**Background**

We build auxiliary machines for grinding shops and sell them through dealers. Their customers plunge-grind short steel shafts and load them by hand, so the grinder waits for the operator. They need a cantilever loader with two grippers. It stands beside the grinder, changes ground shafts for blanks and sets the ground ones down singly. Dealers' fitters install it with hand tools and stock catalogue spares.

**Goals**

- Shafts 20 mm in diameter and 100 mm long; resettable for lengths up to 135 mm.
- Payload 1.5 kg per gripper.
- Full cycle within 10 s; the change at the work rest within 3.5 s.
- At least 30 blanks between refills.
- 120 loaders a year, at a works cost of no more than €9,000 each.

**Constraints**

- The work rest's middle lies 450 mm beyond the side of the loader's base that faces the grinder. Its blade is 10 mm thick.
- The shaft's axis on the rest is 1,100 mm above the floor, give or take 40 mm between grinders.
- As wheels wear and are changed, the rest moves up to 80 mm horizontally, square to the loader's reach. This happens a few times a month.
- Floor space, with all travels: 2.2 m along the reach by 1.4 m.
- Mass no more than 320 kg. The floor may be drilled.
- Supply: 230 V single phase, 1 kW; compressed air at 5 bar.
- Coolant mist and grinding swarf; electrical enclosure to IP54.
- Electrical equipment to EN 60204-1. A stop, or loss of air or mains, must neither drop a shaft nor start a movement.

## Design

**What the grinder asks of the loader**

A 20 × 100 mm steel shaft weighs 0.25 kg, so the 1.5 kg payload governs. The worst case is the carriage fully out with both grippers loaded. Carriage, slides and payloads come to about 25 kg.

**1. One stop serves supply and outfeed**

The grippers are 310 mm apart, as are the hopper and the outfeed belt. At one carriage position the right claw stands over the blank and the left one over the belt. At the grinder a shift of 310 mm swaps them. Jaw bars reach 128 mm from each gripper's middle and open by 10 mm, so neighbouring bars stay 34 mm apart.

**2. Only the long travel gets a servo**

The carriage needs several exact stations; the slides need only top and bottom. Servo slides would add two motors and drives, which works against the cost aim. Air cylinders do the vertical strokes. The cross setting changes a few times a month, so it is a hand screw: 50 turns of M16 × 2 cover 100 mm, and the thread locks itself.

**3. Two columns carry the overhang**

- The carriage reaches 605 mm beyond the right-hand bracket: 25 × 9.81 × 0.605 = 148 N m.
- One 120 mm column would take that as a couple of 1,230 N across its own width. Two columns 540 mm apart take it with 274 N.
- The columns are 120 mm square 6063 profile. The beam, of the same alloy, stands on the toes of two 5 mm steel brackets.
- The cross rails lie 500 mm apart, under the columns. Flat bars of 45 × 8 mm support the top plate's edges beside them.

**4. A long-lead screw moves the carriage**

- A belt on a 60 mm pulley would ask 125 N × 0.03 m = 3.8 N m for a 5 m/s² ramp. That exceeds the 750 W servo's rated 2.39 N m, so every ramp would draw on its peak torque or need a gearbox.
- A 25 mm ball screw of 50 mm lead needs about 1.1 N m for the load and 0.3 N m for its own inertia.
- At 800 mm/s it turns at 960 rpm; at this length it bears about 1,300. A 25 mm lead would need 1,920.
- Even with all its weight at the slides, 107 mm before the middle of the rail blocks, the carriage loads the two rails, 95 mm apart, with a couple of about 280 N. The blocks are rated at 11.4 kN.

**5. Slides and claws that hold without air**

- Each loaded slide weighs about 6.3 kg, or 62 N. Its 25 mm cylinder lifts by pulling, with 206 N at 5 bar. Check valves shut both ports when air or current fails.
- The claws are bought sealed wedge grippers with a closing spring. The wedge gives 103 N a jaw before friction, and perhaps 50 N at the finger, still to be tested. A ramp pushes a 1.5 kg payload with 7.5 N. A stop vents the claws: their springs, of a force not yet known, then hold alone, and shut an open claw. Each claw port needs a check valve like the slides'; these aren't in the model yet.
- The fingers clamp the shaft's ends, and a 3 mm cradle goes under each end, so weight doesn't hang on friction. An 11 mm fork straddles the 10 mm blade.
- Fingers are C45; hardening their tips isn't in the parts list yet. Slots in the jaw bars set them for other lengths.

**6. Blanks in one layer**

A heap holds more, but locks at the outlet unless a powered feeder stirs it. One layer rolls by gravity down 10° and then 5°. Thirty-eight blanks take 760 mm of floor. The guides leave 0.5 mm of end play, so blanks can't skew and wedge. A 50 mm air lifter raises one blank while its front face holds the next. With a 1.5 kg payload its moving parts weigh 2.3 kg, or 23 N, and would sink when a stop vents their air. So its valve, like the slides', has a check valve on each port: the 5 bar trapped under the 25 mm piston push up with 245 N.

**7. An outfeed belt with power to spare**

Thirty shafts on the bed drag about 22 N, or 0.7 N m at the roller; the 90 W gear motor gives 13 N m. Both rollers are crowned by 0.3 mm in radius to centre the belt.

**8. Anchors instead of ballast**

With the carriage out, the base holds the loader upright with 190 × 9.81 × 0.248 = 462 N m. Beam and carriage take back about 248 N m, which leaves 214. A ramp, with the slides raised, asks 25 × 5 × 1.63 = 204 N m. That is too close. Ballast of 100 kg would break the mass limit, so two M10 anchors hold each foot.

**9. Cables, hoses and stopping**

Servo cables cross to the table in a side chain and climb a duct on the left column. The carriage's cable and air tube climb it too, and go on through a chain in a tray behind the beam's upper edge. Two small chains serve the slides.

A stop cuts the valves and orders a servo ramp, which ends in 800 / 5,000 = 0.16 s. Torque goes off after 0.5 s.

**Making 120 a year**

This volume doesn't pay for casting or pressing tools.

- *Cabinet, hopper, conveyor, covers:* mostly laser-cut and folded steel, 1.5 to 5 mm. Folds give stiffness; sheets too thin to tap get weld nuts.
- *Cross table:* 12 mm S235, its bare seats milled in one holding.
- *Cabinet top plate:* rail seats and threads milled after welding, so distortion doesn't reach the rails.
- *Columns, beam, slide bars:* sawn extrusions. The beam's rail seats, shoulders and bearing pads are cut in one holding.
- *Saddle, end plates, housings, claw caps:* milled 6061, with dowels where the screw must stay in line.
- *Rollers and axle:* turned steel.
- *Setting nut and its blocks:* phosphor bronze.
- *Belt bed and blank guides:* stainless steel 304.
- *Bought:* servo, ball screw, size 15 rails, cylinders, grippers, gear motor, valves, chains, feet and the electrical devices except the relay board. Dealers can stock them; the ball screw's ends are machined to order.

**Assembly and service**

1. Weld, mill and paint the cabinet. Fit it out through the open right side, then close right side and back with outside screws.
2. Fit the cross rails, setting screw, table with its columns, and the side chain.
3. Build the beam, screw and saddle on a bench. Stand the beam on its brackets and screw it from behind.
4. Mount hopper, lifter and conveyor.
5. Hang the carriage with both slides and claws.
6. Lay the beam's chain, the cables and the tubes; fit covers last.

For service, air remains trapped in the slide cylinders and in the lifter's. Lower the slides and the lifter, then press the check valves' hand releases, the lifting port's first.

**Check against the brief**

| Target | Verdict |
|---|---|
| 20 × 100 mm, up to 135 mm | Met: guides and fingers set from 96 to 150 mm |
| Payload 1.5 kg | Met for lifting force; grip to be tested |
| Cycle 10 s, change 3.5 s | Planned at 8.2 s and 2.9 s, with slides at 400 mm/s throughout; add their starts, cushioning and valve delays, then test |
| 30 blanks | Met: 38 |
| Rest at 450 mm | Met: both claws reach 540 mm |
| Height 1,100 ± 40 mm | Met: 1,044 to 1,144 mm on the feet's studs |
| Cross movement 80 mm | Met: 100 mm |
| Floor 2.2 × 1.4 m | Met: 1.98 × 1.24 m at full travels |
| 320 kg | Planned at 250 kg; the pieces add up to about 284 kg; to be weighed |
| 230 V, 1 kW, 5 bar | Met: in a ramp the servo gives 1.4 N m at 960 rpm, about 140 W; gear motor and 24 V supply add about 280 W |
| IP54, EN 60204-1, safe stop | Safe stop missed until the claws have check valves; all to be tested, the safe stop with the lifter raised too |
| Coolant mist, swarf | Not shown: 11 mm slots beside the beam's cover strip and the slide rails are open; they need seals or covers |
| 120 a year | Not shown: the processes suit it, but hours per loader must be worked out |
| €9,000 | Not costed; served by one servo, the hand cross slide, the gravity hopper and processes without casting or pressing tools; price the parts list before release |

Weak spots that stay open:

- The beam's tip may sag by a further 0.29 mm as the carriage runs out. That estimate assumes rigid joints; measure the first machine.
- The beam also twists. Slots in the claw caps and the stop dogs take this up at one station. Calculate whether the cradles' play covers it at the other.
- A lowered claw driven sideways would hit hopper or conveyor, so the controller must hold the carriage until both slides report up.
- The shaft falls 9 mm on to the rubber belt, because the cradles need room below it. Check for marks; if there are any, pack the conveyor up into the 5 mm below the fingers.
- At full travel the beam chain's bend overhangs its tray by about 175 mm, so the tray must be lengthened.
- No guard round the carriage's travel is in the model; one must be added, with its switch in the stop circuit.

design.py (build123d, millimetres) builds the pieces and their assembly, and ends with product, the parts list, where each made piece names the folder of its shop programs. Its other words: bodies: what moves as one, the first standing still; joins: how the copies of a body hold; joints: a tree, each at 0 in the pose drawn; stops: copies that meet at the end of a range; loops: pins that close a linkage; couples: gears, screws, belts and cables; cables: drawn only; order: each copy with the way it comes from, and how far; show: about six seconds of the product at work; along: threaded on before the wire is fixed; bends: pressed aside as the other moves; carries: the load of its use; yearly: how many are made in a year; spec: the ratings, loads, sizes and flows of such a product; drives: what moves each axis; tools: tool points with their payload; unit: two parts of one bought reducer or screw; tolerances: datums, sizes and fits that matter, by piece. Part 1 of 5:

FILE: design.py
"""Cantilever loader for a plunge grinder: a servo carriage with two air slides and claws, a hopper and an outfeed belt."""

import math

from build123d import *


UP, DOWN, LEFT, RIGHT, FRONT, BACK = (0, 0, 1), (0, 0, -1), (-1, 0, 0), (1, 0, 0), (0, -1, 0), (0, 1, 0)
SIDES = (-1, 1)
PITCH = {3: 0.5, 4: 0.7, 5: 0.8, 6: 1, 8: 1.25, 10: 1.5, 12: 1.75, 16: 2}  # ISO 261
CLEAR = {3: 3.4, 4: 4.5, 5: 5.5, 6: 6.6, 8: 9, 12: 13.5}  # ISO 273, medium
HEAD = {3: 5.5, 4: 7, 5: 8.5, 6: 10, 8: 13, 12: 18}  # ISO 4762
KEY = {3: 2.5, 4: 3, 5: 4, 6: 5, 8: 6, 12: 10}
WELD_NUTS = {4: (7, 3.5), 5: (9, 4.2), 8: (14, 6.5)}  # DIN 928: width and height
LEAD_IN = 0.5
DOWEL_D, DOWEL_L, DOWEL_PRESS, DOWEL_SLIP = 4, 12, 3.98, 4.02  # ISO 2338, and the two reamed holes that it joins
DOWEL_DEPTH, DOWEL_SLOT = DOWEL_L / 2 + 2, 0.6  # of the blind holes, and between the centres of the saddle's slot
SENSOR_THREAD, SENSOR_L = (5, 0.5), 30
THIN, SHEET, THICK, HEAVY = 1.5, 2, 3, 4  # sheet gauges
SHAFT_D, SHAFT_L = 20, 100  # the work that the claws and the hopper are set for

# Cabinet
CAB_W, CAB_FRONT, CAB_BACK, CAB_LOW, CAB_TOP = 540, 5, 645, 105, 750
CAB_D, CAB_MID = CAB_BACK - CAB_FRONT, (CAB_FRONT + CAB_BACK) / 2
TOP_T, FRONT_RETURN, REAR_RETURN, CLADDING = 12, 160, 40, 15
SIDE_X, SIDE_FRONT = CAB_W / 2 + CLADDING, CAB_FRONT - CLADDING
SIDE_OUTLINE = [(SIDE_FRONT, CAB_LOW), (705, CAB_LOW), (CAB_BACK, 525), (CAB_BACK, CAB_TOP), (SIDE_FRONT, CAB_TOP), (SIDE_FRONT, 695), (140, 432), (SIDE_FRONT, 180)]
BOSS_Y, BOSS_Z, BOSS_L = (100, 28), (170, 710), CLADDING - SHEET  # welded behind the cladding
PLINTH_H, PLINTH_BOSS_X, PLINTH_BOSS_Z = 58, 200, 142
FOOT_X, FOOT_BAR_L, FOOT_BAR_W, FOOT_BAR_T = 248, 528, 60, 20
FOOT_Y = (CAB_FRONT + THICK + FOOT_BAR_W / 2, CAB_BACK - THICK - FOOT_BAR_W / 2)
FOOT_BASE, FOOT_STUD, FOOT_BOLT_Y = 25, 150, 33  # the stud sets the work height by 50 either way; two M10 anchors bolt each foot down
FLOOR_Z, FLOOR_LIP = CAB_LOW + FOOT_BAR_T, 25
POST, POST_X, POST_Y, POST_L = 40, 200, 380, CAB_TOP - TOP_T - FLOOR_Z - THICK
TOP_BAR_T, TOP_BAR_H, TOP_BAR_L = 8, 45, CAB_D - FRONT_RETURN - REAR_RETURN
DOOR_W, DOOR_H, DOOR_D, DOOR_Z, DOOR_GAP = 460, 502, 20, 448, 3
PIVOT_X, PIVOT_Y, PIVOT_EYE, LUG_T, PIVOT_PLAY = 220, 11, 6.3, 12, 0.5
DOOR_SWING, CHECK_ARM, CHECK_W, CHECK_POST, CHECK_POST_AT = 95, 150, 16, 20, (130, 50)  # the door check
LOCK_X, LOCK_Z = -150, 25
DOOR_SEAL, SIDE_SEAL, BACK_SEAL = (12, 20, 15), (15, 18, BOSS_L), (20, 3, 2)  # foam strips: width, free height and seated height
SIDE_SEAL_Y, SIDE_SEAL_Z = (150, CAB_BACK - 2 * THICK), (138, CAB_TOP - SHEET)
KEEPER_W, KEEPER_Y, KEEPER_LAP = DOOR_W + 16, DOOR_D + DOOR_SEAL[2] + SHEET, 10
BACK_SCREW_X, BACK_SCREW_Z, BACK_EDGE_X, BACK_EDGE_Z = 248, (-230, 0, 230), 85, 266
VENT_X, VENT_Z, VENT_W, VENT_HOLES = 60, 160, 125, 68  # the fan blows in below, and the air leaves above
MAINS_X, MAINS_Z, MAINS_D = -170, -200, 10
ISOLATOR_Y, ISOLATOR_Z, ISOLATOR_HOLES, ISOLATOR_D = 540, 520, 24, 12
GLAND_Y, GLAND_Z, GLAND_D, CONDUIT_D = 425, 550, 20, 14
SOCKET_Y, BLANK_Y, SOCKET_Z, SOCKET_W, SOCKET_H, SOCKET_HOLES = 588, 495, 435, 58, 96, 40
TROUGH_W, TROUGH_NOSE, TROUGH_Y, TROUGH_TOP, TROUGH_LIP = 110, 70, (180, 525), 730, 83
TROUGH_SCREW_Y, TROUGH_SCREW_Z, NOSE_SCREW_Y, NOSE_SCREW_Z = (210, 440), 680, 55, (635, 712)
FEED_Y, FEED_Z, FEED_D = 492, 655, 40  # cable way into the trough
FEEDS = {"servo": (8, 8, 0), "encoder": (6, -4, 8), "control": (9, -4, -7), "earth": (3.5, -12, 1)}  # each cable's diameter, and its y and z in the grommet
PANEL_W, PANEL_H, PANEL_SCREW, EARTH_RUN = 440, 480, 220, 55  # backplate and all on it
DIN_L, DIN_X, DIN_Y, DIN_HOLES, WIRE_DUCT_Y = 300, -50, (120, -130), 120, (30, -196)
DRIVE_AT, DRIVE_HOLES, FILTER_AT, FILTER_HOLES, EARTH_AT = (160, 90), 88, (160, -110), 48, (-100, -228)
BOARD_AT, BOARD_W, BOARD_H, BOARD_T, BOARD_HOLES, BOARD_LIFT, BOARD_TERMINAL_Y = (-50, -40), 90, 60, 1.6, (40, 25), 8, 24

# Size 15 profile rail
RAIL_W, RAIL_H, RAIL_PITCH, RAIL_SEAT, BLOCK_HOLES = 15, 28, 60, 9.7, 13

# Cross slide
CROSS_TRAVEL, CROSS_X, CROSS_RAIL_L, CROSS_RAIL_Y, CROSS_BLOCK_Y = 100, 250, 520, 380, (170, 485)  # the rails run under the columns, beside the top bars
CROSS_SINK, CROSS_SEAT_W, HOLD_X, HOLD_Y = 2, 22, 140, (100, 560)  # bare seats, milled into the welded cabinet, and four plugged threads for its lifting eyes
CROSS_SEAT_X, CROSS_Z = (-CROSS_X - (CROSS_SEAT_W - RAIL_W) / 2, CROSS_X), CAB_TOP - CROSS_SINK  # the left rail lies against the wall of its seat
TABLE_SINK, BLOCK_SEAT, TABLE_BORE = 1, (48, 38), 4.5  # bare seats under the table
TABLE_T, TABLE_LOW = 12, CROSS_Z + RAIL_H - TABLE_SINK
TABLE_TOP = TABLE_LOW + TABLE_T
TABLE_W, TABLE_WIDE, TABLE_Y = 590, 670, (45, 430, 635)
BOND_AT, TABLE_LOCK_AT = (-308, 602), (195, CROSS_BLOCK_Y[0])  # the table's earth screw, and its locking screw beside a block
SET_Y, SET_NUT_L, SET_BLOCK_L, SET_BLOCK_W, SET_BLOCK_H, SET_HOLES, SET_JOURNAL = 50, 30, 20, 60, 25, 20, 12
SET_Z, SET_NUT_H, SET_SEAT_ROOM, TABLE_LOCK_L = 16, 24, 4, 40
SET_D, SET_THREAD, SET_END, SET_HEX, SET_HEX_L = 16, CROSS_TRAVEL + SET_NUT_L, 16, 10, 12
SET_BLOCK_Y = (SET_Y - SET_BLOCK_L / 2, SET_Y + SET_THREAD + SET_BLOCK_L / 2)

# Columns
COLUMN, COLUMN_X, COLUMN_Y, COLUMN_L, SLOT_OFF, COLUMN_HOLES = 120, 270, 570, 950, 30, 49
COLUMN_FRONT, COLUMN_BACK, COLUMN_SIDE = COLUMN_Y - COLUMN / 2, COLUMN_Y + COLUMN / 2, -COLUMN_X - COLUMN / 2
SLOT_X = [side * COLUMN_X + off for side in SIDES for off in (-SLOT_OFF, SLOT_OFF)]
SLOT_LIP = 4.5
T_SLOT = [(4, 0), (4, -SLOT_LIP), (8, -SLOT_LIP), (8, -8.5), (4.5, -12.2)]  # half of a slot 8
ANGLE_T, ANGLE_W, ANGLE_LEG, ANGLE_HOLE = 5, 100, 75, 50
DUCT_W, DUCT_D, DUCT_L, DUCT_Z, DUCT_HOLES, DUCT_LID_HOLES = 92, 40, 645, 1195, 250, 305
JUNCTION_Y, JUNCTION_Z, JUNCTION_D, JUNCTION_HOLES, JUNCTION_LID_HOLES = 622, 827, 55, 12, 30
HOLDER_X, HOLDER_Z, HOLDER_H, HOLDER_POCKET, HOLDER_HOLES, CORD_X = -438, 1100, 180, 40, (30, 150), 84
LAMP_Z, LAMP_HOLES = 1690, (0, 24)

# Beam: x along it, y up
BEAM_X, BEAM_Z, BEAM_L, BEAM_H, BEAM_D, BEAM_WALL, BEAM_FLOOR = -375, 1675, 1655, 140, 84, 4, 10
LEDGE_Y, LEDGE_Z, BEAM_RAIL_Y, BEAM_RAIL_L, BEAM_RAIL_X = 39, 42, 47.5, 1540, 870
DATUM_H, PAD_Y, PAD_W = 2.5, 29, 16  # the rails' shoulders and the bearing block's pads, milled with the rail seats
END_T, END_HOLE_Y, END_HOLE_Z, END_BACK, END_DOWEL_Z = 20, 62, (8, 34), -2, 37.5
HANGER_H, HANGER_LEG, HANGER_HOLE_X, HANGER_HOLE_Z, HANGER_TOE = 110, 75, (32, 58), 35, 12
STRIP_W, STRIP_HOLE_Y = 110, 25
SCREW_Z, SCREW_LEAD, SHOULDER_X = 40, 50, 84  # 960 rpm at full speed, where the screw bears 1300
BEARING_X, BEARING_L, BEARING_W, BEARING_HOLE_Y, BEARING_SEAT, RETAINER_T, RETAINER_HOLES = 60, 30, 76, 30, 61, 4, 19
BEARING_NIP = 0.3  # the outer rings stand proud of their block, so that the retainer clamps them
BEARING_DOWEL_X, BEARING_DOWEL_Y, HOUSING_DOWEL_X = 23, 24, -8
TIP_POCKET = 18.5  # the tip bearing floats in it, and the screw's end stays clear of its floor
BIG_BEARING, SMALL_BEARING = (20, 42, 12), (15, 32, 9)  # 7004 and 6004; 6002
SERVO_PILOT, SERVO_HOLES = 70, 45 * math.cos(math.pi / 4)  # 80 frame, 90 bolt circle
BUFFER_Y, BUFFER_Z, BUFFER_D, BUFFER_L = 14, 75, 16, 24
NUT_D, NUT_FACE, NUT_HOLE_Y, NUT_HOLE_Z = 47, -20, 30 * math.cos(math.pi / 6), 15
HOUSING_L, HOUSING_W, HOUSING_HOLE_X, HOUSING_HOLE_Y = 50, 70, (8, 22), 26
SADDLE_L, SADDLE_W, SADDLE_T, SADDLE_Z, SADDLE_BLOCK_X = 240, 130, 12, LEDGE_Z + RAIL_H, 85
EAR_L, EAR_T, EAR_TOP, EAR_HOLE_X = 130, 9, 103, 48
EAR_Y = (SADDLE_W - EAR_T) / 2
HOOD_OUTLINE = [(-205, -95), (-112, -95), (-112, 27), (-24, 27), (-24, 74), (-205, 74)]
HOOD_D, HOOD_HOLE_Y, HOOD_FEED, HOOD_FEED_D = 88, 46, (-175, 48), 32
HOOD_STEP, HOOD_STEP_Y, HOOD_LID_X, HOOD_LID_Y, HOOD_LID_W, HOOD_SCREW_Y = 25, (-33, 27), -162, (-90, 22), 56, -26
SWITCH_X, SWITCH_Z, SWITCH_HOLES = (35, 75, 1175), 55, 8
TRAY_L, TRAY_W, TRAY_H, TRAY_T = 1600, 70, 50, 4
TRAY_ARM_X, ARM_W, ARM_HOLES, ARM_DROP = (370, 950, 1530), 50, 14, 45
X_RANGE = (-150, 950)

# Drag chains: pitch, height, width, links in the bend
BIG_CHAIN, SMALL_CHAIN = (50, 35, 52, 4), (25, 20, 30, 6)
SIDE_CHAIN = (*BIG_CHAIN[:3], 5)
BEAM_RUNS, SIDE_RUNS, SLIDE_RUNS = (20, 13), (2, 3), (14, 5)  # links in the fixed and in the moving run
ANCHOR_T, ANCHOR_PLAY, CHAIN_FLOOR, CHAIN_HOLES = 3, 0.4, 2, 9
BEAM_BEND_X, SIDE_BEND, SLIDE_BEND_Z = 842, (-363, 335), 551
CHAIN_PLATE_T, CHAIN_PLATE_X, CHAIN_PLATE_Y, CHAIN_PLATE_HOLE_X, CHAIN_PLATE_HOLE_Y = 5, (-392, -302), (438, 595), -322, (490, 565)

# Carriage: from the middle of its plate's front
CARRIAGE_X, PLATE_T, PLATE_H = 30, 12, 220
COVER_W, COVER_H, COVER_D, COVER_FRONT, COVER_LIP, COVER_HOLE_Z = 440, 230, 150, -125, 40, 90
PLATE_W = COVER_W - 2 * THIN
CLAW_PITCH, Z_STROKE, Z_BLOCK_Z = 310, 200, 65
VALVE_X, VALVE_HOLES, HUB_Z, HUB_HOLES = 88, 48, 20, 55
CHAIN_POST_W, CHAIN_POST_H, CHAIN_POST_D = 30, 35, 66
FLAG_X, TOP_HOLE_Z, FLAG_HOLES, DRIVER_HOLES = -200, 98, 8, 18

# Slide: from the middle of its bar's lower end, x outboard
BAR, BAR_L, BAR_Z, BAR_HOLES, Z_RAIL_L, Z_RAIL_Z = 40, 538, 1370, 15, 400, 205
BAR_BACK = BAR / 2 + RAIL_H
CYLINDER_X, CYLINDER_Y, CYLINDER_Z, CYLINDER_L, CYLINDER_PORTS, REED_Z = 44, 26, 296, 264, (8.5, 255.5), (32, 232)
BRACKET_X, BRACKET_FRONT, BRACKET_T, BRACKET_HOLE_X = (22, 62), -27, 12, (29, 56)
NOSE_THREAD, ABSORBER_THREAD = (22, 1.5), (10, 1)  # the nose of ISO 6432
ABSORBER_X, ABSORBER_Y, DOG_Z, DOG_T, DOG_H, NUT_PAIR = 31, -17, 362, 15, 40, 10
ROD_LUG_Z, ROD_LUG_T, ROD_LUG_WEB, ROD_LUG_H, ROD_LUG_HOLE_Z, JOINT_L = 20, 12, 10, 50, 32, 26

# Claw: a bought wedge gripper under a cap
CLAW_L, CLAW_W, CLAW_NECK, CLAW_SHOULDER, CLAW_LOW, SOLE_T = 90, 54, 60, -42, -78, 4
CAP_T, CAP_HOLES, CAP_SLOT = 10, (24.5, 19), 4  # the slots set each claw along y to the work rest
BORE, BORE_TOP, PISTON_TOP, PISTON_T, GRIP_STROKE, ROD_D, PORT_Z = 25, -14, -17, 9, 10, 10, (-16, -37)
CHANNEL_L, CHANNEL_W, CHANNEL_TOP, JAW_PLAY = 84, 34, -54, 0.05
GRIP_SENSOR_Z, GRIP_SENSOR_REACH = -66, 3.4
WEDGE_L, WEDGE_T, WEDGE_H, WEDGE_Z, WEDGE_ANGLE, RIB_W, RIB_H, GROOVE_D = 28, 14, 12, -61, 45, 6, 3.5, 4
JAW_X, JAW_FOOT_X, JAW_HOLE_X, JAW_HOLE_Y = (-41, 31), (9, 31), (14, 26), 12
ARM_X, ARM_SLOT_X, ARM_T, ARM_TOP = (3, 128), (48, 118), 8, -83
STEM_X, STEM_W, STEM_L, STEM_HOLE_X = (44, 66), 20, 100, (50, 60)
GRIP_AT = 4  # a shaft stops each jaw so far short of shut
FINGER_X, FINGER_T, FINGER_W, FINGER_TOP, FINGER_HOLE_Z, GRIP_Z = SHAFT_L / 2 - GRIP_AT, 6, 18, -161, (-169, -183), -276
CRADLE_D, CRADLE_L, CRADLE_TOP, CRADLE_LEAD_IN, FORK_W, FORK_Z = SHAFT_D + 0.6, 3, GRIP_Z - 6, 1, 11, GRIP_Z - 8  # the fork straddles a work rest blade of 10

# Conveyor: from its middle plane, at the height of the rollers
BELT_X, BELT_Z, BELT_W, BELT_T, HEAD_Y, TAIL_Y = -170, 1043, 180, 2, -255, 425
ROLLER_D, ROLLER_L, ROLLER_SEAT, ROLLER_PLUG, ROLLER_PRESS, JOURNAL, AXLE_D = 60, 186, 52, 14, 0.05, 15, 18
ROLLER_CROWN, ROLLER_TAPER = 0.3, 45  # each end of a roller falls away, which keeps the belt in the middle
INNER, CHEEK_T, CONVEYOR_Y, CONVEYOR_Z = 113, 5, (-303, 478), (-41, 47)
OUTER = INNER + CHEEK_T
SHAFT_OFFSET, MOTOR_HOLES = 18, 52 * math.cos(math.pi / 4)  # 90 frame spur gearhead, 104 bolt circle
PULLEY_SPAN, MOTOR_SLOT, GUARD_Y, GUARD_Z = 100, (-2, 20), -207, -170
MOTOR_DROP = PULLEY_SPAN + SHAFT_OFFSET
BED_Y, BED_HOLE_Y, BED_HOLE_Z = (HEAD_Y + 21, TAIL_Y - 45), (-145, 69, 283), 9  # the bed ends 5 from the head roller
TIE_T, TIE_H, TIE_HOLE_Z, TAKE_UP_X, END_COVER_X, END_COVER_Z = 12, 40, 12, 104, 83, -8
TIE_Y = (CONVEYOR_Y[0] + TIE_T / 2, CONVEYOR_Y[1] - TIE_T / 2)
SHROUD_GAP, SHROUD_FRONT, SHROUD_SCREW_X, SHROUD_SCREW_Z, FLANGE_HOLES, FLANGE_H = 50, CONVEYOR_Y[0] - 5, -129, (-116, -10), 26.5, 17
NIP_GUARD_Y, NIP_GAP = HEAD_Y + 15, 4
BAFFLE_HOLE_Y, BAFFLE_HOLE_Z = 12, 25
PULLEY_X, PULLEY_TEETH, PULLEY_D = 125, 40, 62.5  # HTD 5M
KEY_X, KEY_L, KEY_W, KEY_SEAT, CLIP_GROOVE = 138, 25, 5, 3, (14.3, 1.1)  # DIN 6885 and DIN 471
LEG_Y, LEG_W, LEG_HOLES, LEG_HOLE_Z, LEG_FOOT, LEG_FOOT_HOLE = 181, 250, 111, -25, 50, 32
REGULATOR_AT, REGULATOR_HOLES, LIFT_VALVE_AT, FULL_AT = (-205, 215), 32, (-140, 180), (-200, 38)
AIR_Z, AIR_THREAD = 102, (13.16, 1.337)  # G1/4
TERMINAL_BOX_AT, TERMINAL_BOX_HOLES, TERMINAL_BOX_H, TERMINAL_BOX_FLOOR, STRIP_TOP = (-170, 360), 80, 47, 8, 42

# Hopper: from the knee under its floor. It is a gravity magazine: 38 blanks lie side by side in one layer, and roll to the lifter
HOPPER_Y, HOPPER_Z, HOPPER_W, HOPPER_H = -48, 1072, 220, 100
CHUTE_SLOPE, BIN_SLOPE, BIN_L = 5, 10, 405
CHUTE_HOLE_Y, BIN_HOLE_Y, WALL_HOLE_Z = (60, 340), (-12, -90, -375), 17
CLAMP_Y, CLAMP_Z, CLAMP_SLOT, COLLAR_T = (-138, -325), 54, 90, 6
GATE_X, GATE_Y, GATE_GAP, GATE_ARM_H, GATE_TRAVEL = HOPPER_W / 2 - 2 * THICK - WELD_NUTS[8][1], 35, SHAFT_D + 4, 32, 78
STAND_T, STAND_Y, STAND_FOOT, STAND_HOLE_X, STAND_HOLE_Y = 4, (110, 440), 45, 82, (135, 330)
GUIDE_PLAY = 0.5  # a blank's end play between the guides, too little for it to skew and wedge
GUIDE_X, GUIDE_H, GUIDE_FOOT, HOLD_DOWN_L, HOLD_DOWN_W = (SHAFT_L + GUIDE_PLAY) / 2, 15, 26, 40, 24
GUIDE_HOLE_X, GUIDE_SLOT, GUIDE_HOLE_Y = GUIDE_X + 16, (-2, 25), (45, 300)  # slots in the floors set the guides to shafts from 96 to 150 long
BIN_GUIDE_L, BIN_GUIDE_Y, BIN_GUIDE_HOLES = 390, -199, 150
BRIDGE_W, BRIDGE_Z, BRIDGE_HOLE_Y, BRIDGE_HOLE_Z = 50, (34, 118), (-12, 16), 46
STATION_Y, STATION_Z, STATION_HOLES = -170, 13, 41  # the second stop button, on the right stand
LIFT_STROKE, LIFTER_L, LIFTER_T, LIFTER_H, VEE, LIFT_BODY, LIFT_ROD, LIFT_HOLES = 50, 70, 18, 74, 120, 89, 102, 13
LIFT_GUIDE_X, YOKE_T, YOKE_HOLES = 16.5, 8, 29
SHELF_HOLES, SHELF_HOLE_Z, STOP_HOLE_Y, STOP_HOLE_Z, SEAT_SENSOR_Z = 20, -20, 20, (-60, -25), -22


def bend_radius(chain):
    return chain[0] / 2 / math.sin(math.pi / 2 / chain[3])


def chain_end(chain, runs):
    """The middle of the last link of the moving run, on the chain's centre line."""
    return Pos(-(runs[1] - 0.5) * chain[0], bend_radius(chain))


def under_link(chain):
    return Pos(0, -chain[1] / 2 - ANCHOR_PLAY - ANCHOR_T) * Rot(-90, 0, 0)


def chain_anchor(chain, runs):
    """The seat of the bracket under the first link of the fixed run."""
    return Pos(-(runs[0] - 0.5) * chain[0], -bend_radius(chain)) * under_link(chain)


# Where the groups stand
UPRIGHT, ALONG_X, HALF_TURN, FLIP = Rot(90, 0, 0), Rot(0, 90, 0), Rot(0, 0, 180), Rot(180, 0, 0)
DOOR = Pos(0, CAB_FRONT, DOOR_Z)
PANEL = Pos(0, POST_Y - POST / 2 - BOSS_L - HEAVY, DOOR_Z) * UPRIGHT
CHECK_Z = THIN + LUG_T - DOOR_H / 2
CHECK_SHUT, CHECK_OPEN = [Vector(CHECK_POST_AT) - Vector(PIVOT_X, PIVOT_Y) + Vector(CHECK_ARM, 0).rotate(Axis.Z, swing) for swing in (0, DOOR_SWING)]
BEAM = Pos(BEAM_X, COLUMN_FRONT, BEAM_Z) * UPRIGHT
SADDLE = BEAM * Pos(CARRIAGE_X - BEAM_X, 0, 0)
PLATE_Y = COLUMN_FRONT - EAR_TOP - PLATE_T
CARRIAGE = Pos(CARRIAGE_X, PLATE_Y, BEAM_Z)
CLAW_Y = PLATE_Y - BAR_BACK
SLIDE = {side: Pos(CARRIAGE_X + side * CLAW_PITCH / 2, CLAW_Y, BAR_Z) for side in SIDES}
CYLINDERS = [SLIDE[side] * Pos(side * CYLINDER_X, CYLINDER_Y, CYLINDER_Z) for side in SIDES]
CLAWS = [SLIDE[-1], SLIDE[1] * HALF_TURN]
JAWS = [claw * Rot(0, 0, turn) for claw in CLAWS for turn in (0, 180)]
CONVEYOR = Pos(BELT_X, 0, BELT_Z)
HOPPER = Pos(BELT_X + CLAW_PITCH, HOPPER_Y, HOPPER_Z)
CHUTE, BIN = Rot(-CHUTE_SLOPE, 0, 0), Rot(-BIN_SLOPE, 0, 0)
SEAT_Y, STAND_LOW = CLAW_Y - HOPPER_Y, TABLE_TOP - HOPPER_Z
STOP_Y = SEAT_Y + SHAFT_D / 2 + 0.5
LIFTER_Z = BAR_Z + GRIP_Z - LIFT_STROKE - 5.5 - LIFTER_H - HOPPER_Z
SHELF_Z = LIFTER_Z - LIFT_ROD
TRAY_Y, TRAY_Z = COLUMN_FRONT + TRAY_W / 2, BEAM_Z + BEAM_H / 2
BEAM_CHAIN_AT = Pos(BEAM_BEND_X, TRAY_Y, TRAY_Z + TRAY_T - chain_anchor(BIG_CHAIN, BEAM_RUNS).position.Y) * UPRIGHT
SIDE_CHAIN_AT = Plane((*SIDE_BEND, TABLE_LOW + SIDE_CHAIN[1] / 2 - bend_radius(SIDE_CHAIN)), FRONT, LEFT).location
SLIDE_CHAINS_AT = [SLIDE[side] * Plane((-side * ((BAR + SMALL_CHAIN[1]) / 2 + bend_radius(SMALL_CHAIN)), 0, SLIDE_BEND_Z), UP, (0, side, 0)).location for side in SIDES]
BEAM_ANCHOR, SIDE_ANCHOR = BEAM_CHAIN_AT * chain_anchor(BIG_CHAIN, BEAM_RUNS), SIDE_CHAIN_AT * chain_anchor(SIDE_CHAIN, SIDE_RUNS)
SLIDE_ANCHORS = [place * chain_anchor(SMALL_CHAIN, SLIDE_RUNS) for place in SLIDE_CHAINS_AT]
TROUGH_LOW = SIDE_ANCHOR.position.Z - SHEET
SIDE_END_Y = (SIDE_CHAIN_AT * chain_end(SIDE_CHAIN, SIDE_RUNS)).position.Y
DRIVER_ANCHOR = BEAM_CHAIN_AT * chain_end(BIG_CHAIN, BEAM_RUNS) * under_link(BIG_CHAIN)
DRIVER_X, DRIVER_Y, DRIVER_Z = DRIVER_ANCHOR.position - CARRIAGE.position
CHAIN_POST_Z = SLIDE_ANCHORS[0].position.Z - BEAM_Z
BRACKET_Z = BAR_Z + CYLINDER_Z - BRACKET_T / 2 - BEAM_Z


# ---------------------------------------------------------------- Features

def pair(half, about=0):
    return about - half, about + half


def on(way, xs, ys, zs):
    """A grid of places on a face that looks toward `way`."""
    xs, ys, zs = [v if isinstance(v, (tuple, list)) else [v] for v in (xs, ys, zs)]
    return [Plane((x, y, z), BACK if way[0] else RIGHT, way).location for x in xs for y in ys for z in zs]


def flanks(x, ys, zs):
    """Places on both outer faces at -x and +x."""
    return on(LEFT, -x, ys, zs) + on(RIGHT, x, ys, zs)


def within(frames, places):
    return [frame * place for frame in (frames if isinstance(frames, list) else [frames]) for place in places]


def block(xs, ys, zs, mode=Mode.ADD):
    with Locations((sum(xs) / 2, sum(ys) / 2, sum(zs) / 2)):
        Box(*(abs(b - a) for a, b in (xs, ys, zs)), mode=mode)


def boss(places, d, height):
    with Locations(*places):
        Cylinder(d / 2, height, align=(Align.CENTER, Align.CENTER, Align.MIN))


def disc(d, low, high, mode=Mode.ADD):
    with Locations((0, 0, (low + high) / 2)):
        Cylinder(d / 2, abs(high - low), mode=mode)


def hexagon(across, low, high, mode=Mode.ADD):
    with BuildSketch(Plane.XY.offset(low)) as flats:
        RegularPolygon(across / 2, 6, major_radius=False)
    extrude(flats.sketch, high - low, mode=mode)


def drilled(places, d, depth):
    with Locations(*places):
        Cylinder(d / 2, depth, align=(Align.CENTER, Align.CENTER, Align.MAX), mode=Mode.SUBTRACT)


def tapped(places, d, depth, through=False):
    """A metric thread; a blind one is drilled three pitches deeper."""
    drilled(places, d, depth)
    if not through:
        drilled(places, round(d - PITCH[d], 1), depth + 3 * PITCH[d])


def counterbored(places, d, sink, depth):
    drilled(places, CLEAR[d], depth)
    drilled(places, HEAD[d] + 1, sink)


def bored(places, d, depth, lead_in=LEAD_IN, angle=90):
    drilled(places, d, depth)
    with Locations(*places):
        Cone(d / 2, d / 2 + lead_in, lead_in / math.tan(math.radians(angle / 2)), align=(Align.CENTER, Align.CENTER, Align.MAX), mode=Mode.SUBTRACT)


def countersunk(places, d, depth):
    bored(places, CLEAR[d], depth, (2.25 * d - CLEAR[d]) / 2)  # ISO 10642


def dowelled(places, through=0):
    """A dowel is pressed into a through hole, and slips into a blind one."""
    drilled(places, DOWEL_PRESS if through else DOWEL_SLIP, through or DOWEL_DEPTH)


def turned(*outline):
    """A body of revolution about z from (radius, z) corners."""
    with BuildSketch(Plane.XZ) as half:
        Polygon(*outline, align=None)
    revolve(half.sketch.faces(), Axis.Z)


def grooved(groove, z):
    d, width = groove
    with BuildSketch(Plane.XY.offset(z)) as ring:
        Circle(d)
        Circle(d / 2, mode=Mode.SUBTRACT)
    extrude(ring.sketch, width / 2, both=True, mode=Mode.SUBTRACT)


def strip(corners, t):
    """The section of a folded sheet: metal lies left of the line, and inside radii are one thickness."""
    near = [Vector(corner) for corner in corners]
    lefts = [Vector(UP).cross(b - a).normalized() for a, b in zip(near, near[1:])]
    far = [p + (m + n) * (t / (1 + m.dot(n))) for p, m, n in zip(near, lefts[:1] + lefts, lefts + lefts[-1:])]
    with BuildSketch() as section:
        Polygon(*near, *far[::-1], align=None)
        for k in range(1, len(near) - 1):
            outside, inside = (near[k], far[k]) if lefts[k - 1].cross(lefts[k]).Z > 0 else (far[k], near[k])
            fillet(section.vertices().sort_by_distance(inside)[0], t)
            fillet(section.vertices().sort_by_distance(outside)[0], 2 * t)
    return section.sketch


def folded(plane, corners, t, start, end):
    extrude(plane.offset(start) * strip(corners, t), end - start, dir=plane.z_dir)


def pan(plane, outline, t, flanges):
    """A sheet on the plane with an anticlockwise outline; each edge is folded up to its height in `flanges`, or left flat at 0."""
    corners = [Vector(corner) for corner in outline]
    ways = [(b - a).normalized() for a, b in zip(corners, corners[1:] + corners[:1])]
    flat, relief = [], []
    for k, corner in enumerate(corners):
        before, after, turn = 2 * t * bool(flanges[k - 1]), 2 * t * bool(flanges[k]), ways[k - 1].cross(ways[k]).Z
        flat.append(corner + (ways[k] * before - ways[k - 1] * after) / turn)
        overlap = min(flanges[k - 1], flanges[k]) * math.tan(math.radians(ways[k - 1].get_angle(ways[k])) / 2)
        relief.append(max(overlap + t / 2, 2 * t) if turn < 0 else t / 2 if overlap else 0)
    with BuildSketch(plane) as web:
        Polygon(*flat, align=None)
    extrude(web.sketch, t)
    for k, height in enumerate(flanges):
        if height:
            following = (k + 1) % len(flat)
            edge = Plane(plane.location * Plane(flat[following], ways[k].cross(Vector(UP)), -ways[k]).location)
            folded(edge, [(-0.2, 0), (2 * t, 0), (2 * t, height)], t, relief[following], (flat[following] - flat[k]).length - relief[k])


def oblong(xs, ys):
    return [(xs[0], ys[0]), (xs[1], ys[0]), (xs[1], ys[1]), (xs[0], ys[1])]


def seal_ring(width, height, seal):
    """A foam strip laid round an oblong of these outer sizes, at its free height."""
    with BuildPart() as ring:
        Box(width, height, seal[1], align=(Align.CENTER, Align.CENTER, Align.MIN))
        block(pair(width / 2 - seal[0]), pair(height / 2 - seal[0]), (0, seal[1]), Mode.SUBTRACT)
    return ring.part


def t_slot():
    with BuildSketch() as slot:
        Polygon(*T_SLOT[::-1], *[(-x, y) for x, y in T_SLOT], align=None)
    return slot.sketch


def rail_holes(length, about=0):
    count = (length - 12) // RAIL_PITCH + 1
    return [about + (k - (count - 1) / 2) * RAIL_PITCH for k in range(count)]


def block_holes(centres):
    return [centre + off for centre in centres for off in pair(BLOCK_HOLES)]


# ---------------------------------------------------------------- Cabinet

BACK_HOLES = on(FRONT, pair(BACK_SCREW_X), 0, BACK_SCREW_Z) + on(FRONT, pair(BACK_EDGE_X), 0, pair(BACK_EDGE_Z))
VENTS, VENT_TAPS = on(FRONT, VENT_X, 0, pair(VENT_Z)), on(DOWN, pair(VENT_HOLES), pair(VENT_HOLES), 0)


def cabinet_frame(depth, boss_y):
    with BuildPart() as frame:
        folded(Plane.XY, [(-CAB_W / 2, depth), (-CAB_W / 2, 0), (CAB_W / 2, 0), (CAB_W / 2, depth)], THICK, CAB_LOW, CAB_TOP - TOP_T)
        with BuildSketch(Plane.XZ):
            with Locations((0, DOOR_Z)):
                RectangleRounded(DOOR_W + 2 * DOOR_GAP, DOOR_H + 2 * DOOR_GAP, 2)
        extrude(amount=-THICK, mode=Mode.SUBTRACT)
        drilled(flanks(CAB_W / 2, boss_y, BOSS_Z), CLEAR[6], THICK)
    return frame.part


def make_front_frame():
    with BuildPart() as frame:
        add(cabinet_frame(FRONT_RETURN, BOSS_Y[0]))
        drilled(on(FRONT, pair(PLINTH_BOSS_X), 0, PLINTH_BOSS_Z), CLEAR[6], THICK)
    return frame.part


def make_rear_frame():
    with BuildPart() as frame:
        add(cabinet_frame(REAR_RETURN, BOSS_Y[1]))
        drilled(within(Pos(0, 0, DOOR_Z), BACK_HOLES), CLEAR[5], THICK)
    return frame.part


def make_foot_bar():
    with BuildPart() as bar:
        block(pair(FOOT_BAR_L / 2), pair(FOOT_BAR_W / 2), (0, FOOT_BAR_T))
        tapped(on(UP, pair(FOOT_X), 0, FOOT_BAR_T), 16, FOOT_BAR_T, through=True)
    return bar.part


def make_cabinet_floor():  # its lips carry the side gaskets from frame to frame
    front, back = FRONT_RETURN + 0.5 - CAB_D / 2, CAB_D / 2 - REAR_RETURN - 0.5
    with BuildPart() as floor:
        with BuildSketch():
            RectangleRounded(CAB_W - 2 * THICK - 1, CAB_D - 2 * THICK, 5)
            with Locations(*[(x, (front + back) / 2) for x in pair(CAB_W / 2)]):
                Rectangle(6 * THICK, back - front + 2 * THICK, mode=Mode.SUBTRACT)
        extrude(amount=THICK)
        folded(Plane.XZ, [(-CAB_W / 2, FLOOR_LIP), (-CAB_W / 2, 0), (CAB_W / 2, 0), (CAB_W / 2, FLOOR_LIP)], THICK, -back, -front)
        drilled(on(UP, pair(FOOT_X), [y - CAB_MID for y in FOOT_Y], THICK), 18, THICK)  # the feet's studs pass
    return floor.part


def make_cabinet_post():
    with BuildPart() as post:
        with BuildSketch():
            RectangleRounded(POST, POST, 2 * THICK)
            RectangleRounded(POST - 2 * THICK, POST - 2 * THICK, THICK, mode=Mode.SUBTRACT)
        extrude(amount=POST_L)
    return post.part


def make_top_bar():  # welded from frame to frame, it carries the top plate's edge beside a cross rail
    with BuildPart() as bar:
        block(pair(TOP_BAR_T / 2), (0, TOP_BAR_L), (-TOP_BAR_H, 0))
    return bar.part


def make_top_plate():
    with BuildPart() as plate:
        with BuildSketch():
            with Locations((0, CAB_MID)):
                RectangleRounded(CAB_W, CAB_D, 2 * THICK)
        extrude(amount=-TOP_T)
        with BuildSketch():
            with Locations(*[(x, CROSS_RAIL_Y + CROSS_SEAT_W / 2) for x in CROSS_SEAT_X]):
                SlotCenterToCenter(CROSS_RAIL_L + CROSS_SEAT_W, CROSS_SEAT_W, rotation=90)
            with Locations(*[(0, y) for y in SET_BLOCK_Y]):
                SlotCenterToCenter(SET_BLOCK_W, SET_BLOCK_L + SET_SEAT_ROOM)
        extrude(amount=-CROSS_SINK, mode=Mode.SUBTRACT)
        tapped(on(UP, pair(CROSS_X), rail_holes(CROSS_RAIL_L, CROSS_RAIL_Y), 0), 4, TOP_T, through=True)
        tapped(on(UP, pair(SET_HOLES), SET_BLOCK_Y, 0), 6, TOP_T, through=True)
        tapped(on(UP, pair(HOLD_X), HOLD_Y, 0), 8, TOP_T, through=True)
    return plate.part


def side_cladding():
    with BuildPart() as side:
        pan(Plane.YZ, SIDE_OUTLINE, SHEET, [CLADDING] * len(SIDE_OUTLINE))
    return side.part


def make_left_side():
    with BuildPart() as side:
        add(side_cladding())
        with BuildSketch(Plane.YZ):
            with Locations((SOCKET_Y, SOCKET_Z), (BLANK_Y, SOCKET_Z)):
                RectangleRounded(36, 62, 3)
        extrude(amount=SHEET, mode=Mode.SUBTRACT)
        drilled(on(LEFT, 0, (SOCKET_Y, BLANK_Y), pair(SOCKET_HOLES, SOCKET_Z)) + on(LEFT, 0, NOSE_SCREW_Y, NOSE_SCREW_Z), CLEAR[4], SHEET)
        drilled(on(LEFT, 0, ISOLATOR_Y, ISOLATOR_Z), ISOLATOR_D, SHEET)
        drilled(on(LEFT, 0, pair(ISOLATOR_HOLES, ISOLATOR_Y), pair(ISOLATOR_HOLES, ISOLATOR_Z)), CLEAR[4], SHEET)
        drilled(on(LEFT, 0, TROUGH_SCREW_Y, TROUGH_SCREW_Z), CLEAR[4], SHEET)
        drilled(on(LEFT, 0, GLAND_Y, GLAND_Z), GLAND_D + 0.5, SHEET)
        drilled(on(LEFT, 0, FEED_Y, FEED_Z), FEED_D, SHEET)
    return side.part


def make_right_side():  # it goes on last, with screws from outside
    with BuildPart() as side:
        add(side_cladding())
        mirror(about=Plane.YZ, mode=Mode.REPLACE)
        drilled(on(RIGHT, 0, (CAB_FRONT + BOSS_Y[0], CAB_BACK - BOSS_Y[1]), BOSS_Z), CLEAR[6], SHEET)
    return side.part


def make_plinth():
    with BuildPart() as plinth:
        folded(Plane.YZ, [(0, PLINTH_H), (-CLADDING, PLINTH_H), (-CLADDING, 0), (0, 0)], SHEET, *pair(CAB_W / 2 - 0.5))
    return plinth.part


def make_door():
    with BuildPart() as door:
        pan(Plane.ZX, oblong(pair(DOOR_H / 2), pair(DOOR_W / 2)), THIN, [DOOR_D] * 4)
        drilled(on(UP, PIVOT_X, PIVOT_Y, DOOR_H / 2), PIVOT_EYE, DOOR_H)
        drilled(on(FRONT, LOCK_X, 0, LOCK_Z), GLAND_D + 0.5, THIN)
    return door.part


def make_pivot_lug():
    with BuildPart() as lug:
        block((THICK - PIVOT_Y, KEEPER_W / 2 - SHEET - PIVOT_X), pair(PIVOT_Y - THICK), pair(LUG_T / 2))
        tapped(on(UP, 0, 0, LUG_T / 2), 5, LUG_T, through=True)
    return lug.part


def make_check_lug():
    with BuildPart() as lug:
        block(pair(20), (2 * THIN - PIVOT_Y, DOOR_D - PIVOT_Y), (-LUG_T, 0))
        tapped(on(UP, 0, 0, 0), 5, LUG_T, through=True)
    return lug.part


def make_check_post():
    with BuildPart() as post:
        block(pair(CHECK_POST / 2), pair(CHECK_POST / 2), (FLOOR_Z + THICK - DOOR_Z - CHECK_Z, 0))
        tapped(on(UP, 0, 0, 0), 5, LUG_T)
    return post.part


def make_door_check():  # its slot ends the door's swing
    with BuildPart() as check:
        with BuildSketch():
            SlotCenterPoint((CHECK_OPEN.length / 2, 0), (0, 0), CHECK_W)
            first, last = CHECK_SHUT.length - 3, CHECK_OPEN.length - (PIVOT_EYE - 6) / 2
            SlotCenterPoint(((first + last) / 2, 0), (last, 0), PIVOT_EYE, mode=Mode.SUBTRACT)
        extrude(amount=THICK)
        drilled(on(UP, 0, 0, THICK), PIVOT_EYE, THICK)
    return check.part


def make_door_keeper():  # a rebate all round the opening: it carries the door's gasket, drains outward, and the tongue goes behind it
    top, lug = DOOR_H / 2 + DOOR_GAP + SHEET, PIVOT_Y - THICK
    with BuildPart() as keeper:
        pan(Plane.XZ.offset(-KEEPER_Y), oblong(pair(KEEPER_W / 2), pair(top)), SHEET, [KEEPER_Y - THICK] * 4)
        block(pair(DOOR_W / 2 - KEEPER_LAP), (THICK, KEEPER_Y), pair(DOOR_H / 2 - KEEPER_LAP), Mode.SUBTRACT)
        block((PIVOT_X - lug - 0.5, KEEPER_W / 2 - 2 * SHEET), (THICK, PIVOT_Y + lug + 0.5), pair(top), Mode.SUBTRACT)  # for the pivot lugs
    return keeper.part


def make_back_panel():
    with BuildPart() as panel:
        with BuildSketch(Plane.XZ):
            RectangleRounded(2 * BACK_SCREW_X + 24, 2 * BACK_EDGE_Z + 24, 5)
            with Locations(*[(VENT_X, z) for z in pair(VENT_Z)]):
                RectangleRounded(VENT_W, VENT_W, 1, mode=Mode.SUBTRACT)
        extrude(amount=-SHEET)
        drilled(BACK_HOLES, CLEAR[5], SHEET)
        drilled(within(VENTS, on(UP, pair(VENT_HOLES), pair(VENT_HOLES), 0)), CLEAR[4], SHEET)
        drilled(on(FRONT, MAINS_X, 0, MAINS_Z), GLAND_D + 0.5, SHEET)
    return panel.part


def make_blanking_plate():
    with BuildPart() as plate:
        with BuildSketch():
            RectangleRounded(SOCKET_W, SOCKET_H, 3)
        extrude(amount=SHEET)
        drilled(on(UP, 0, pair(SOCKET_HOLES), SHEET), CLEAR[4], SHEET)
    return plate.part


def make_chain_trough():
    with BuildPart() as trough:
        folded(Plane.XZ, [(-TROUGH_W, TROUGH_TOP - TROUGH_LOW), (-TROUGH_W, 0), (0, 0), (0, TROUGH_LIP)], SHEET, -TROUGH_Y[1], -TROUGH_Y[0])
        drilled(on(RIGHT, 0, TROUGH_SCREW_Y, TROUGH_SCREW_Z - TROUGH_LOW), CLEAR[4], SHEET)
        drilled(on(RIGHT, 0, FEED_Y, FEED_Z - TROUGH_LOW), FEED_D, SHEET)
        drilled(on(DOWN, SIDE_BEND[0] + SIDE_X, pair(CHAIN_HOLES, SIDE_ANCHOR.position.Y), 0), CLEAR[4], SHEET)
    return trough.part


def make_trough_nose():
    with BuildPart() as nose:
        corners = [(0, NOSE_SCREW_Y - 10), (0, TROUGH_NOSE), (2 * SHEET - TROUGH_W, TROUGH_NOSE + TROUGH_W - 2 * SHEET), (2 * SHEET - TROUGH_W, TROUGH_Y[0] + 18)]
        folded(Plane.XY, corners, SHEET, 2 * SHEET, TROUGH_TOP - TROUGH_LOW)
        drilled(on(RIGHT, 0, NOSE_SCREW_Y, [z - TROUGH_LOW for z in NOSE_SCREW_Z]), CLEAR[4], SHEET)
    return nose.part


def make_backplate():
    with BuildPart() as plate:
        with BuildSketch():
            RectangleRounded(PANEL_W, PANEL_H, 5)
        extrude(amount=-HEAVY)
        drilled(on(UP, pair(POST_X), pair(PANEL_SCREW), 0), CLEAR[6], HEAVY)
        tapped(on(UP, pair(DIN_HOLES, DIN_X), DIN_Y + WIRE_DUCT_Y, 0), 4, HEAVY, through=True)
        tapped(on(UP, DRIVE_AT[0], pair(DRIVE_HOLES, DRIVE_AT[1]), 0) + on(UP, FILTER_AT[0], pair(FILTER_HOLES, FILTER_AT[1]), 0), 4, HEAVY, through=True)
        tapped(on(UP, *map(pair, BOARD_HOLES, BOARD_AT), 0), 3, HEAVY, through=True)
    return plate.part


def make_relay_board():  # isolated contacts to the grinder
    with BuildPart() as board:
        block(pair(BOARD_W / 2), pair(BOARD_H / 2), (0, BOARD_T))
        drilled(on(UP, *map(pair, BOARD_HOLES), BOARD_T), 3.2, BOARD_T)
    return board.part


# ---------------------------------------------------------------- Cross slide and columns

def make_setting_block():
    with BuildPart() as part:
        block(pair(SET_BLOCK_W / 2), pair(SET_BLOCK_L / 2), (0, SET_BLOCK_H))
        bored(on(FRONT, 0, -SET_BLOCK_L / 2, SET_Z), SET_JOURNAL, SET_BLOCK_L)
        counterbored(on(UP, pair(SET_HOLES), 0, SET_BLOCK_H), 6, 7, SET_BLOCK_H)
    return part.part


def make_setting_nut():
    with BuildPart() as nut:
        block(pair(SET_BLOCK_W / 2), pair(SET_NUT_L / 2), (-SET_NUT_H, 0))
        tapped(on(FRONT, 0, -SET_NUT_L / 2, SET_Z - RAIL_H), SET_D, SET_NUT_L, through=True)
        tapped(on(UP, pair(SET_HOLES), 0, 0), 6, 16)
    return nut.part


def make_setting_screw():
    journal, low, high = SET_JOURNAL / 2 - 0.03, -SET_BLOCK_L, SET_THREAD + SET_BLOCK_L + SET_END
    crest, near, far = SET_D / 2, 0.1, SET_THREAD - 0.1
    with BuildPart() as screw:
        turned((0, low), (journal - LEAD_IN, low), (journal, low + LEAD_IN), (journal, near), (crest - LEAD_IN, near), (crest, near + LEAD_IN),
               (crest, far - LEAD_IN), (crest - LEAD_IN, far), (journal, far), (journal, high - LEAD_IN), (journal - LEAD_IN, high), (0, high))
        with BuildSketch(Plane.XY.offset(high)):
            Circle(SET_JOURNAL)
            RegularPolygon(SET_HEX / 2, 6, major_radius=False, mode=Mode.SUBTRACT)
        extrude(amount=-SET_HEX_L, mode=Mode.SUBTRACT)
    return screw.part

def make_cross_table():
    front, step, back = TABLE_Y
    half = [(TABLE_W / 2, front), (TABLE_W / 2, step - 40), (TABLE_WIDE / 2, step), (TABLE_WIDE / 2, back)]
    with BuildPart() as table:
        with BuildSketch() as outline:
            Polygon(*half, *[(-x, y) for x, y in half[::-1]], align=None)
            fillet(outline.vertices(), 8)
        extrude(amount=-TABLE_T)
        with BuildSketch(Plane.XY.offset(-TABLE_T)):
            with Locations(*on(UP, pair(CROSS_X), CROSS_BLOCK_Y, 0)):
                SlotCenterToCenter(*BLOCK_SEAT, rotation=90)
            with Locations((0, SET_Y + SET_NUT_L / 2)):
                SlotCenterToCenter(SET_BLOCK_W, SET_NUT_L + SET_SEAT_ROOM)
        extrude(amount=TABLE_SINK, mode=Mode.SUBTRACT)
        counterbored(on(UP, block_holes(pair(CROSS_X)), block_holes(CROSS_BLOCK_Y), 0), 4, TABLE_BORE, TABLE_T)
        for x in pair(COLUMN_X):
            drilled(on(UP, pair(COLUMN_HOLES, x), pair(COLUMN_HOLES, COLUMN_Y), 0), CLEAR[12], TABLE_T)
        drilled(on(UP, pair(SET_HOLES), SET_Y + SET_NUT_L / 2, 0), CLEAR[6], TABLE_T)
        tapped(on(UP, SLOT_X, COLUMN_FRONT - ANGLE_HOLE, 0) + on(UP, *TABLE_LOCK_AT, 0), 8, TABLE_T, through=True)
        tapped(on(UP, pair(OUTER - LEG_FOOT_HOLE, BELT_X), pair(LEG_HOLES, LEG_Y), 0), 8, TABLE_T, through=True)
        tapped(on(UP, pair(STAND_HOLE_X, HOPPER.position.X), [HOPPER_Y + y for y in STAND_HOLE_Y], 0), 8, TABLE_T, through=True)
        tapped(on(UP, CHAIN_PLATE_HOLE_X, CHAIN_PLATE_HOLE_Y, 0) + on(UP, REGULATOR_AT[0], pair(REGULATOR_HOLES, REGULATOR_AT[1]), 0), 5, TABLE_T, through=True)
        tapped(on(UP, pair(TERMINAL_BOX_HOLES, TERMINAL_BOX_AT[0]), TERMINAL_BOX_AT[1], 0), 5, TABLE_T, through=True)
        tapped(on(UP, LIFT_VALVE_AT[0], pair(VALVE_HOLES, LIFT_VALVE_AT[1]), 0), 4, TABLE_T, through=True)
        tapped(on(UP, *BOND_AT, 0), 6, TABLE_T, through=True)
    return table.part


def make_chain_plate():
    with BuildPart() as plate:
        block(CHAIN_PLATE_X, CHAIN_PLATE_Y, (-CHAIN_PLATE_T, 0))
        fillet(plate.edges().filter_by(Axis.Z), 3)
        drilled(on(UP, CHAIN_PLATE_HOLE_X, CHAIN_PLATE_HOLE_Y, 0), CLEAR[5], CHAIN_PLATE_T)
        drilled(on(UP, -COLUMN_X - COLUMN_HOLES, COLUMN_Y - COLUMN_HOLES, 0), HEAD[12] + 2, CHAIN_PLATE_T)
        tapped(on(UP, SIDE_BEND[0], pair(CHAIN_HOLES, SIDE_END_Y), 0), 5, CHAIN_PLATE_T, through=True)
    return plate.part


def make_column():
    with BuildPart() as column:
        with BuildSketch() as section:
            Rectangle(COLUMN, COLUMN)
            fillet(section.vertices(), 4)
            RectangleRounded(88, 88, 16, mode=Mode.SUBTRACT)
            for turn in (0, 90):
                RectangleRounded(COLUMN - 8, 36, 3, rotation=turn, mode=Mode.SUBTRACT)
            with PolarLocations(0, 4):
                with Locations(*[(x, COLUMN / 2) for x in pair(SLOT_OFF)]):
                    add(t_slot(), mode=Mode.SUBTRACT)
        extrude(amount=COLUMN_L)
        tapped(on(DOWN, pair(COLUMN_HOLES), pair(COLUMN_HOLES), 0), 12, 26)
    return column.part


def make_column_angle():
    with BuildPart() as angle:
        folded(Plane.YZ, [(-ANGLE_LEG, 0), (0, 0), (0, ANGLE_LEG)], ANGLE_T, *pair(ANGLE_W / 2))
        drilled(on(DOWN, pair(SLOT_OFF), -ANGLE_HOLE, 0) + on(BACK, pair(SLOT_OFF), 0, ANGLE_HOLE), CLEAR[8], ANGLE_T)
    return angle.part


def make_beam_bracket():  # it is set to height on a column's right side; the beam stands on its toe and is screwed from behind
    back, low = COLUMN - 12, -BEAM_H / 2 - HANGER_TOE
    with BuildPart() as bracket:
        folded(Plane.XY, [(0, back), (0, 0), (HANGER_LEG, 0)], ANGLE_T, *pair(HANGER_H / 2))
        with BuildSketch(Plane.YZ):
            Polygon((-HANGER_TOE, low), (3 * HANGER_TOE, low), (back, -HANGER_H / 2), (3 * ANGLE_T, -HANGER_H / 2), (3 * ANGLE_T, -BEAM_H / 2), (-HANGER_TOE, -BEAM_H / 2), align=None)
        extrude(amount=ANGLE_T)
        drilled(on(LEFT, 0, pair(SLOT_OFF, COLUMN / 2), pair(HANGER_HOLE_Z)) + on(FRONT, HANGER_HOLE_X, 0, pair(PAD_Y)), CLEAR[8], ANGLE_T)
    return bracket.part


def make_duct_base():
    half = DUCT_W / 2 - THIN
    with BuildPart() as base:
        folded(Plane.XY, [(-25, -half), (0, -half), (0, half), (-25, half)], SHEET, *pair(DUCT_L / 2))
        drilled(on(RIGHT, 0, pair(SLOT_OFF), pair(DUCT_HOLES)), CLEAR[5], SHEET)
        drilled(on(FRONT, -15, -half, pair(DUCT_LID_HOLES)), CLEAR[4], DUCT_W)
    return base.part


def make_duct_lid():
    with BuildPart() as lid:
        folded(Plane.XY, [(-1, DUCT_W / 2), (-DUCT_D, DUCT_W / 2), (-DUCT_D, -DUCT_W / 2), (-1, -DUCT_W / 2)], THIN, *pair(DUCT_L / 2))
        drilled(on(FRONT, -15, -DUCT_W / 2, pair(DUCT_LID_HOLES)), CLEAR[4], DUCT_W)
    return lid.part


def make_pendant_holder():
    slot = SLOT_X[0] - HOLDER_X
    with BuildPart() as holder:
        with BuildSketch(Plane.XZ):
            Polygon(*oblong((2 * SHEET, slot + 12), (2 * SHEET, HOLDER_H)), align=None)
        extrude(amount=-SHEET)
        folded(Plane.YZ, [(0, 10), (0, 0), (HOLDER_POCKET, 0), (HOLDER_POCKET, 25)], SHEET, 6, 112)
        folded(Plane.XY, [(0, 30), (0, 0), (10, 0)], SHEET, 6, 105)
        drilled(on(FRONT, slot, 0, HOLDER_HOLES), CLEAR[5], SHEET)
        with BuildSketch():  # the cord leaves by an open slot
            with Locations((CORD_X + 20, HOLDER_POCKET / 2)):
                SlotCenterToCenter(40, 21)
        extrude(amount=SHEET, mode=Mode.SUBTRACT)
    return holder.part


# ---------------------------------------------------------------- Beam

END_DOWELS = on(RIGHT, 0, pair(BEAM_RAIL_Y), END_DOWEL_Z)
BEARING_DOWELS = on(UP, BEARING_DOWEL_X, pair(BEARING_DOWEL_Y), BEAM_FLOOR)
HOUSING_DOWELS, EAR_DOWELS = on(UP, HOUSING_DOWEL_X, pair(HOUSING_HOLE_Y), SADDLE_Z), on(UP, 0, pair(EAR_Y), EAR_TOP)


def make_beam():
    with BuildPart() as beam:
        with BuildSketch(Plane.YZ) as section:
            Polygon((0, 0), (BEAM_H / 2, 0), (BEAM_H / 2, BEAM_D), (BEAM_H / 2 - BEAM_WALL, BEAM_D), (BEAM_H / 2 - BEAM_WALL, LEDGE_Z),
                    (LEDGE_Y, LEDGE_Z), (LEDGE_Y, BEAM_FLOOR - 1), (0, BEAM_FLOOR - 1), align=None)
            Polygon((44, 6), (55, 6), (55, 15), (65, 15), (65, 27), (55, 27), (55, 33), (44, 33), align=None, mode=Mode.SUBTRACT)
            fillet(section.vertices().filter_by_position(Axis.X, 1, BEAM_H), 0.8)
            Polygon(*oblong((BEAM_RAIL_Y + RAIL_W / 2, BEAM_H / 2 - 1), (LEDGE_Z, LEDGE_Z + DATUM_H)), align=None)
            Polygon(*oblong(pair(PAD_W / 2, PAD_Y), (BEAM_FLOOR - 1, BEAM_FLOOR)), align=None)
            mirror(about=Plane.YZ)
        extrude(amount=BEAM_L, dir=RIGHT)
        tapped(on(UP, rail_holes(BEAM_RAIL_L, BEAM_RAIL_X), pair(BEAM_RAIL_Y), LEDGE_Z), 4, 9, through=True)
        tapped(on(DOWN, [column + COLUMN / 2 + x - BEAM_X for column in pair(COLUMN_X) for x in HANGER_HOLE_X], pair(PAD_Y), 0), 8, BEAM_FLOOR, through=True)
        dowelled(within(Pos(BEARING_X, 0, 0), BEARING_DOWELS), through=BEAM_FLOOR)
        dowelled(within([HALF_TURN, Pos(BEAM_L, 0, 0)], END_DOWELS))
        tapped(on(UP, BEARING_X + BEARING_L / 2, pair(BEARING_HOLE_Y), BEAM_FLOOR), 6, BEAM_FLOOR, through=True)
        tapped(on(LEFT, 0, pair(END_HOLE_Y), END_HOLE_Z) + on(RIGHT, BEAM_L, pair(END_HOLE_Y), END_HOLE_Z), 6, 14)
        for x in TRAY_ARM_X:
            tapped(on(DOWN, pair(ARM_HOLES, x), BEAM_H / 2 - ARM_DROP, 0), 5, BEAM_FLOOR, through=True)
        for x in SWITCH_X:
            tapped(on(BACK, pair(SWITCH_HOLES, x), BEAM_H / 2, SWITCH_Z), 3, BEAM_WALL, through=True)
    return beam.part


def end_plate():
    """What both ends of the beam share; the beam lies on the +x side."""
    with BuildPart() as plate:
        block((-END_T, 0), pair(BEAM_H / 2), (END_BACK, BEAM_D))
        counterbored(on(LEFT, -END_T, pair(END_HOLE_Y), END_HOLE_Z), 6, 7, END_T)
        dowelled(END_DOWELS, through=END_T)
        tapped(on(UP, -END_T / 2, pair(STRIP_HOLE_Y), BEAM_D), 4, 8.5)
    return plate.part


def make_motor_plate():
    with BuildPart() as plate:
        add(end_plate())
        bored(on(LEFT, -END_T, 0, SCREW_Z), SERVO_PILOT, END_T)
        tapped(on(LEFT, -END_T, pair(SERVO_HOLES), pair(SERVO_HOLES, SCREW_Z)), 5, END_T, through=True)
        tapped(on(DOWN, -END_T / 2, pair(HOOD_HOLE_Y), END_BACK), 5, 12)
    return plate.part


def make_tip_plate():
    with BuildPart() as plate:
        add(end_plate())
        bored(on(RIGHT, 0, 0, SCREW_Z), BIG_BEARING[1], TIP_POCKET)
        tapped(on(RIGHT, 0, pair(BUFFER_Y), BUFFER_Z), 5, 10)
    return plate.part


def make_bearing_block():
    with BuildPart() as part:
        block((BEARING_NIP, BEARING_L), pair(BEARING_W / 2), (BEAM_FLOOR, BEAM_D))
        chamfer(part.edges().filter_by(Axis.X), 1)
        bored(on(LEFT, BEARING_NIP, 0, SCREW_Z), BIG_BEARING[1], 2 * BIG_BEARING[2] - BEARING_NIP)
        drilled(on(LEFT, 0, 0, SCREW_Z), 36, BEARING_L)
        tapped(on(LEFT, BEARING_NIP, pair(RETAINER_HOLES), pair(RETAINER_HOLES, SCREW_Z)), 4, 10)
        tapped(on(RIGHT, BEARING_L, pair(BUFFER_Y), BUFFER_Z), 5, 10)
        dowelled([place * FLIP for place in BEARING_DOWELS])
        counterbored(on(UP, BEARING_L / 2, pair(BEARING_HOLE_Y), BEAM_D), 6, BEAM_D - BEARING_SEAT, BEAM_D)
        tapped(on(UP, BEARING_L / 2, 0, BEAM_D), 4, 8.5)
    return part.part


def make_bearing_retainer():
    with BuildPart() as retainer:
        with BuildSketch():
            RectangleRounded(52, 52, 6)
            Circle(18, mode=Mode.SUBTRACT)
        extrude(amount=RETAINER_T)
        drilled(on(UP, pair(RETAINER_HOLES), pair(RETAINER_HOLES), RETAINER_T), CLEAR[4], RETAINER_T)
    return retainer.part


def make_nut_housing():
    with BuildPart() as housing:
        block((NUT_FACE, NUT_FACE + HOUSING_L), pair(HOUSING_W / 2), (BEAM_FLOOR + 3, SADDLE_Z))
        bored(on(LEFT, NUT_FACE, 0, SCREW_Z), NUT_D, HOUSING_L)
        tapped(on(LEFT, NUT_FACE, pair(NUT_HOLE_Y), pair(NUT_HOLE_Z, SCREW_Z)), 6, 15)
        tapped(on(UP, HOUSING_HOLE_X, pair(HOUSING_HOLE_Y), SADDLE_Z), 6, 12)
        dowelled(HOUSING_DOWELS)
    return housing.part
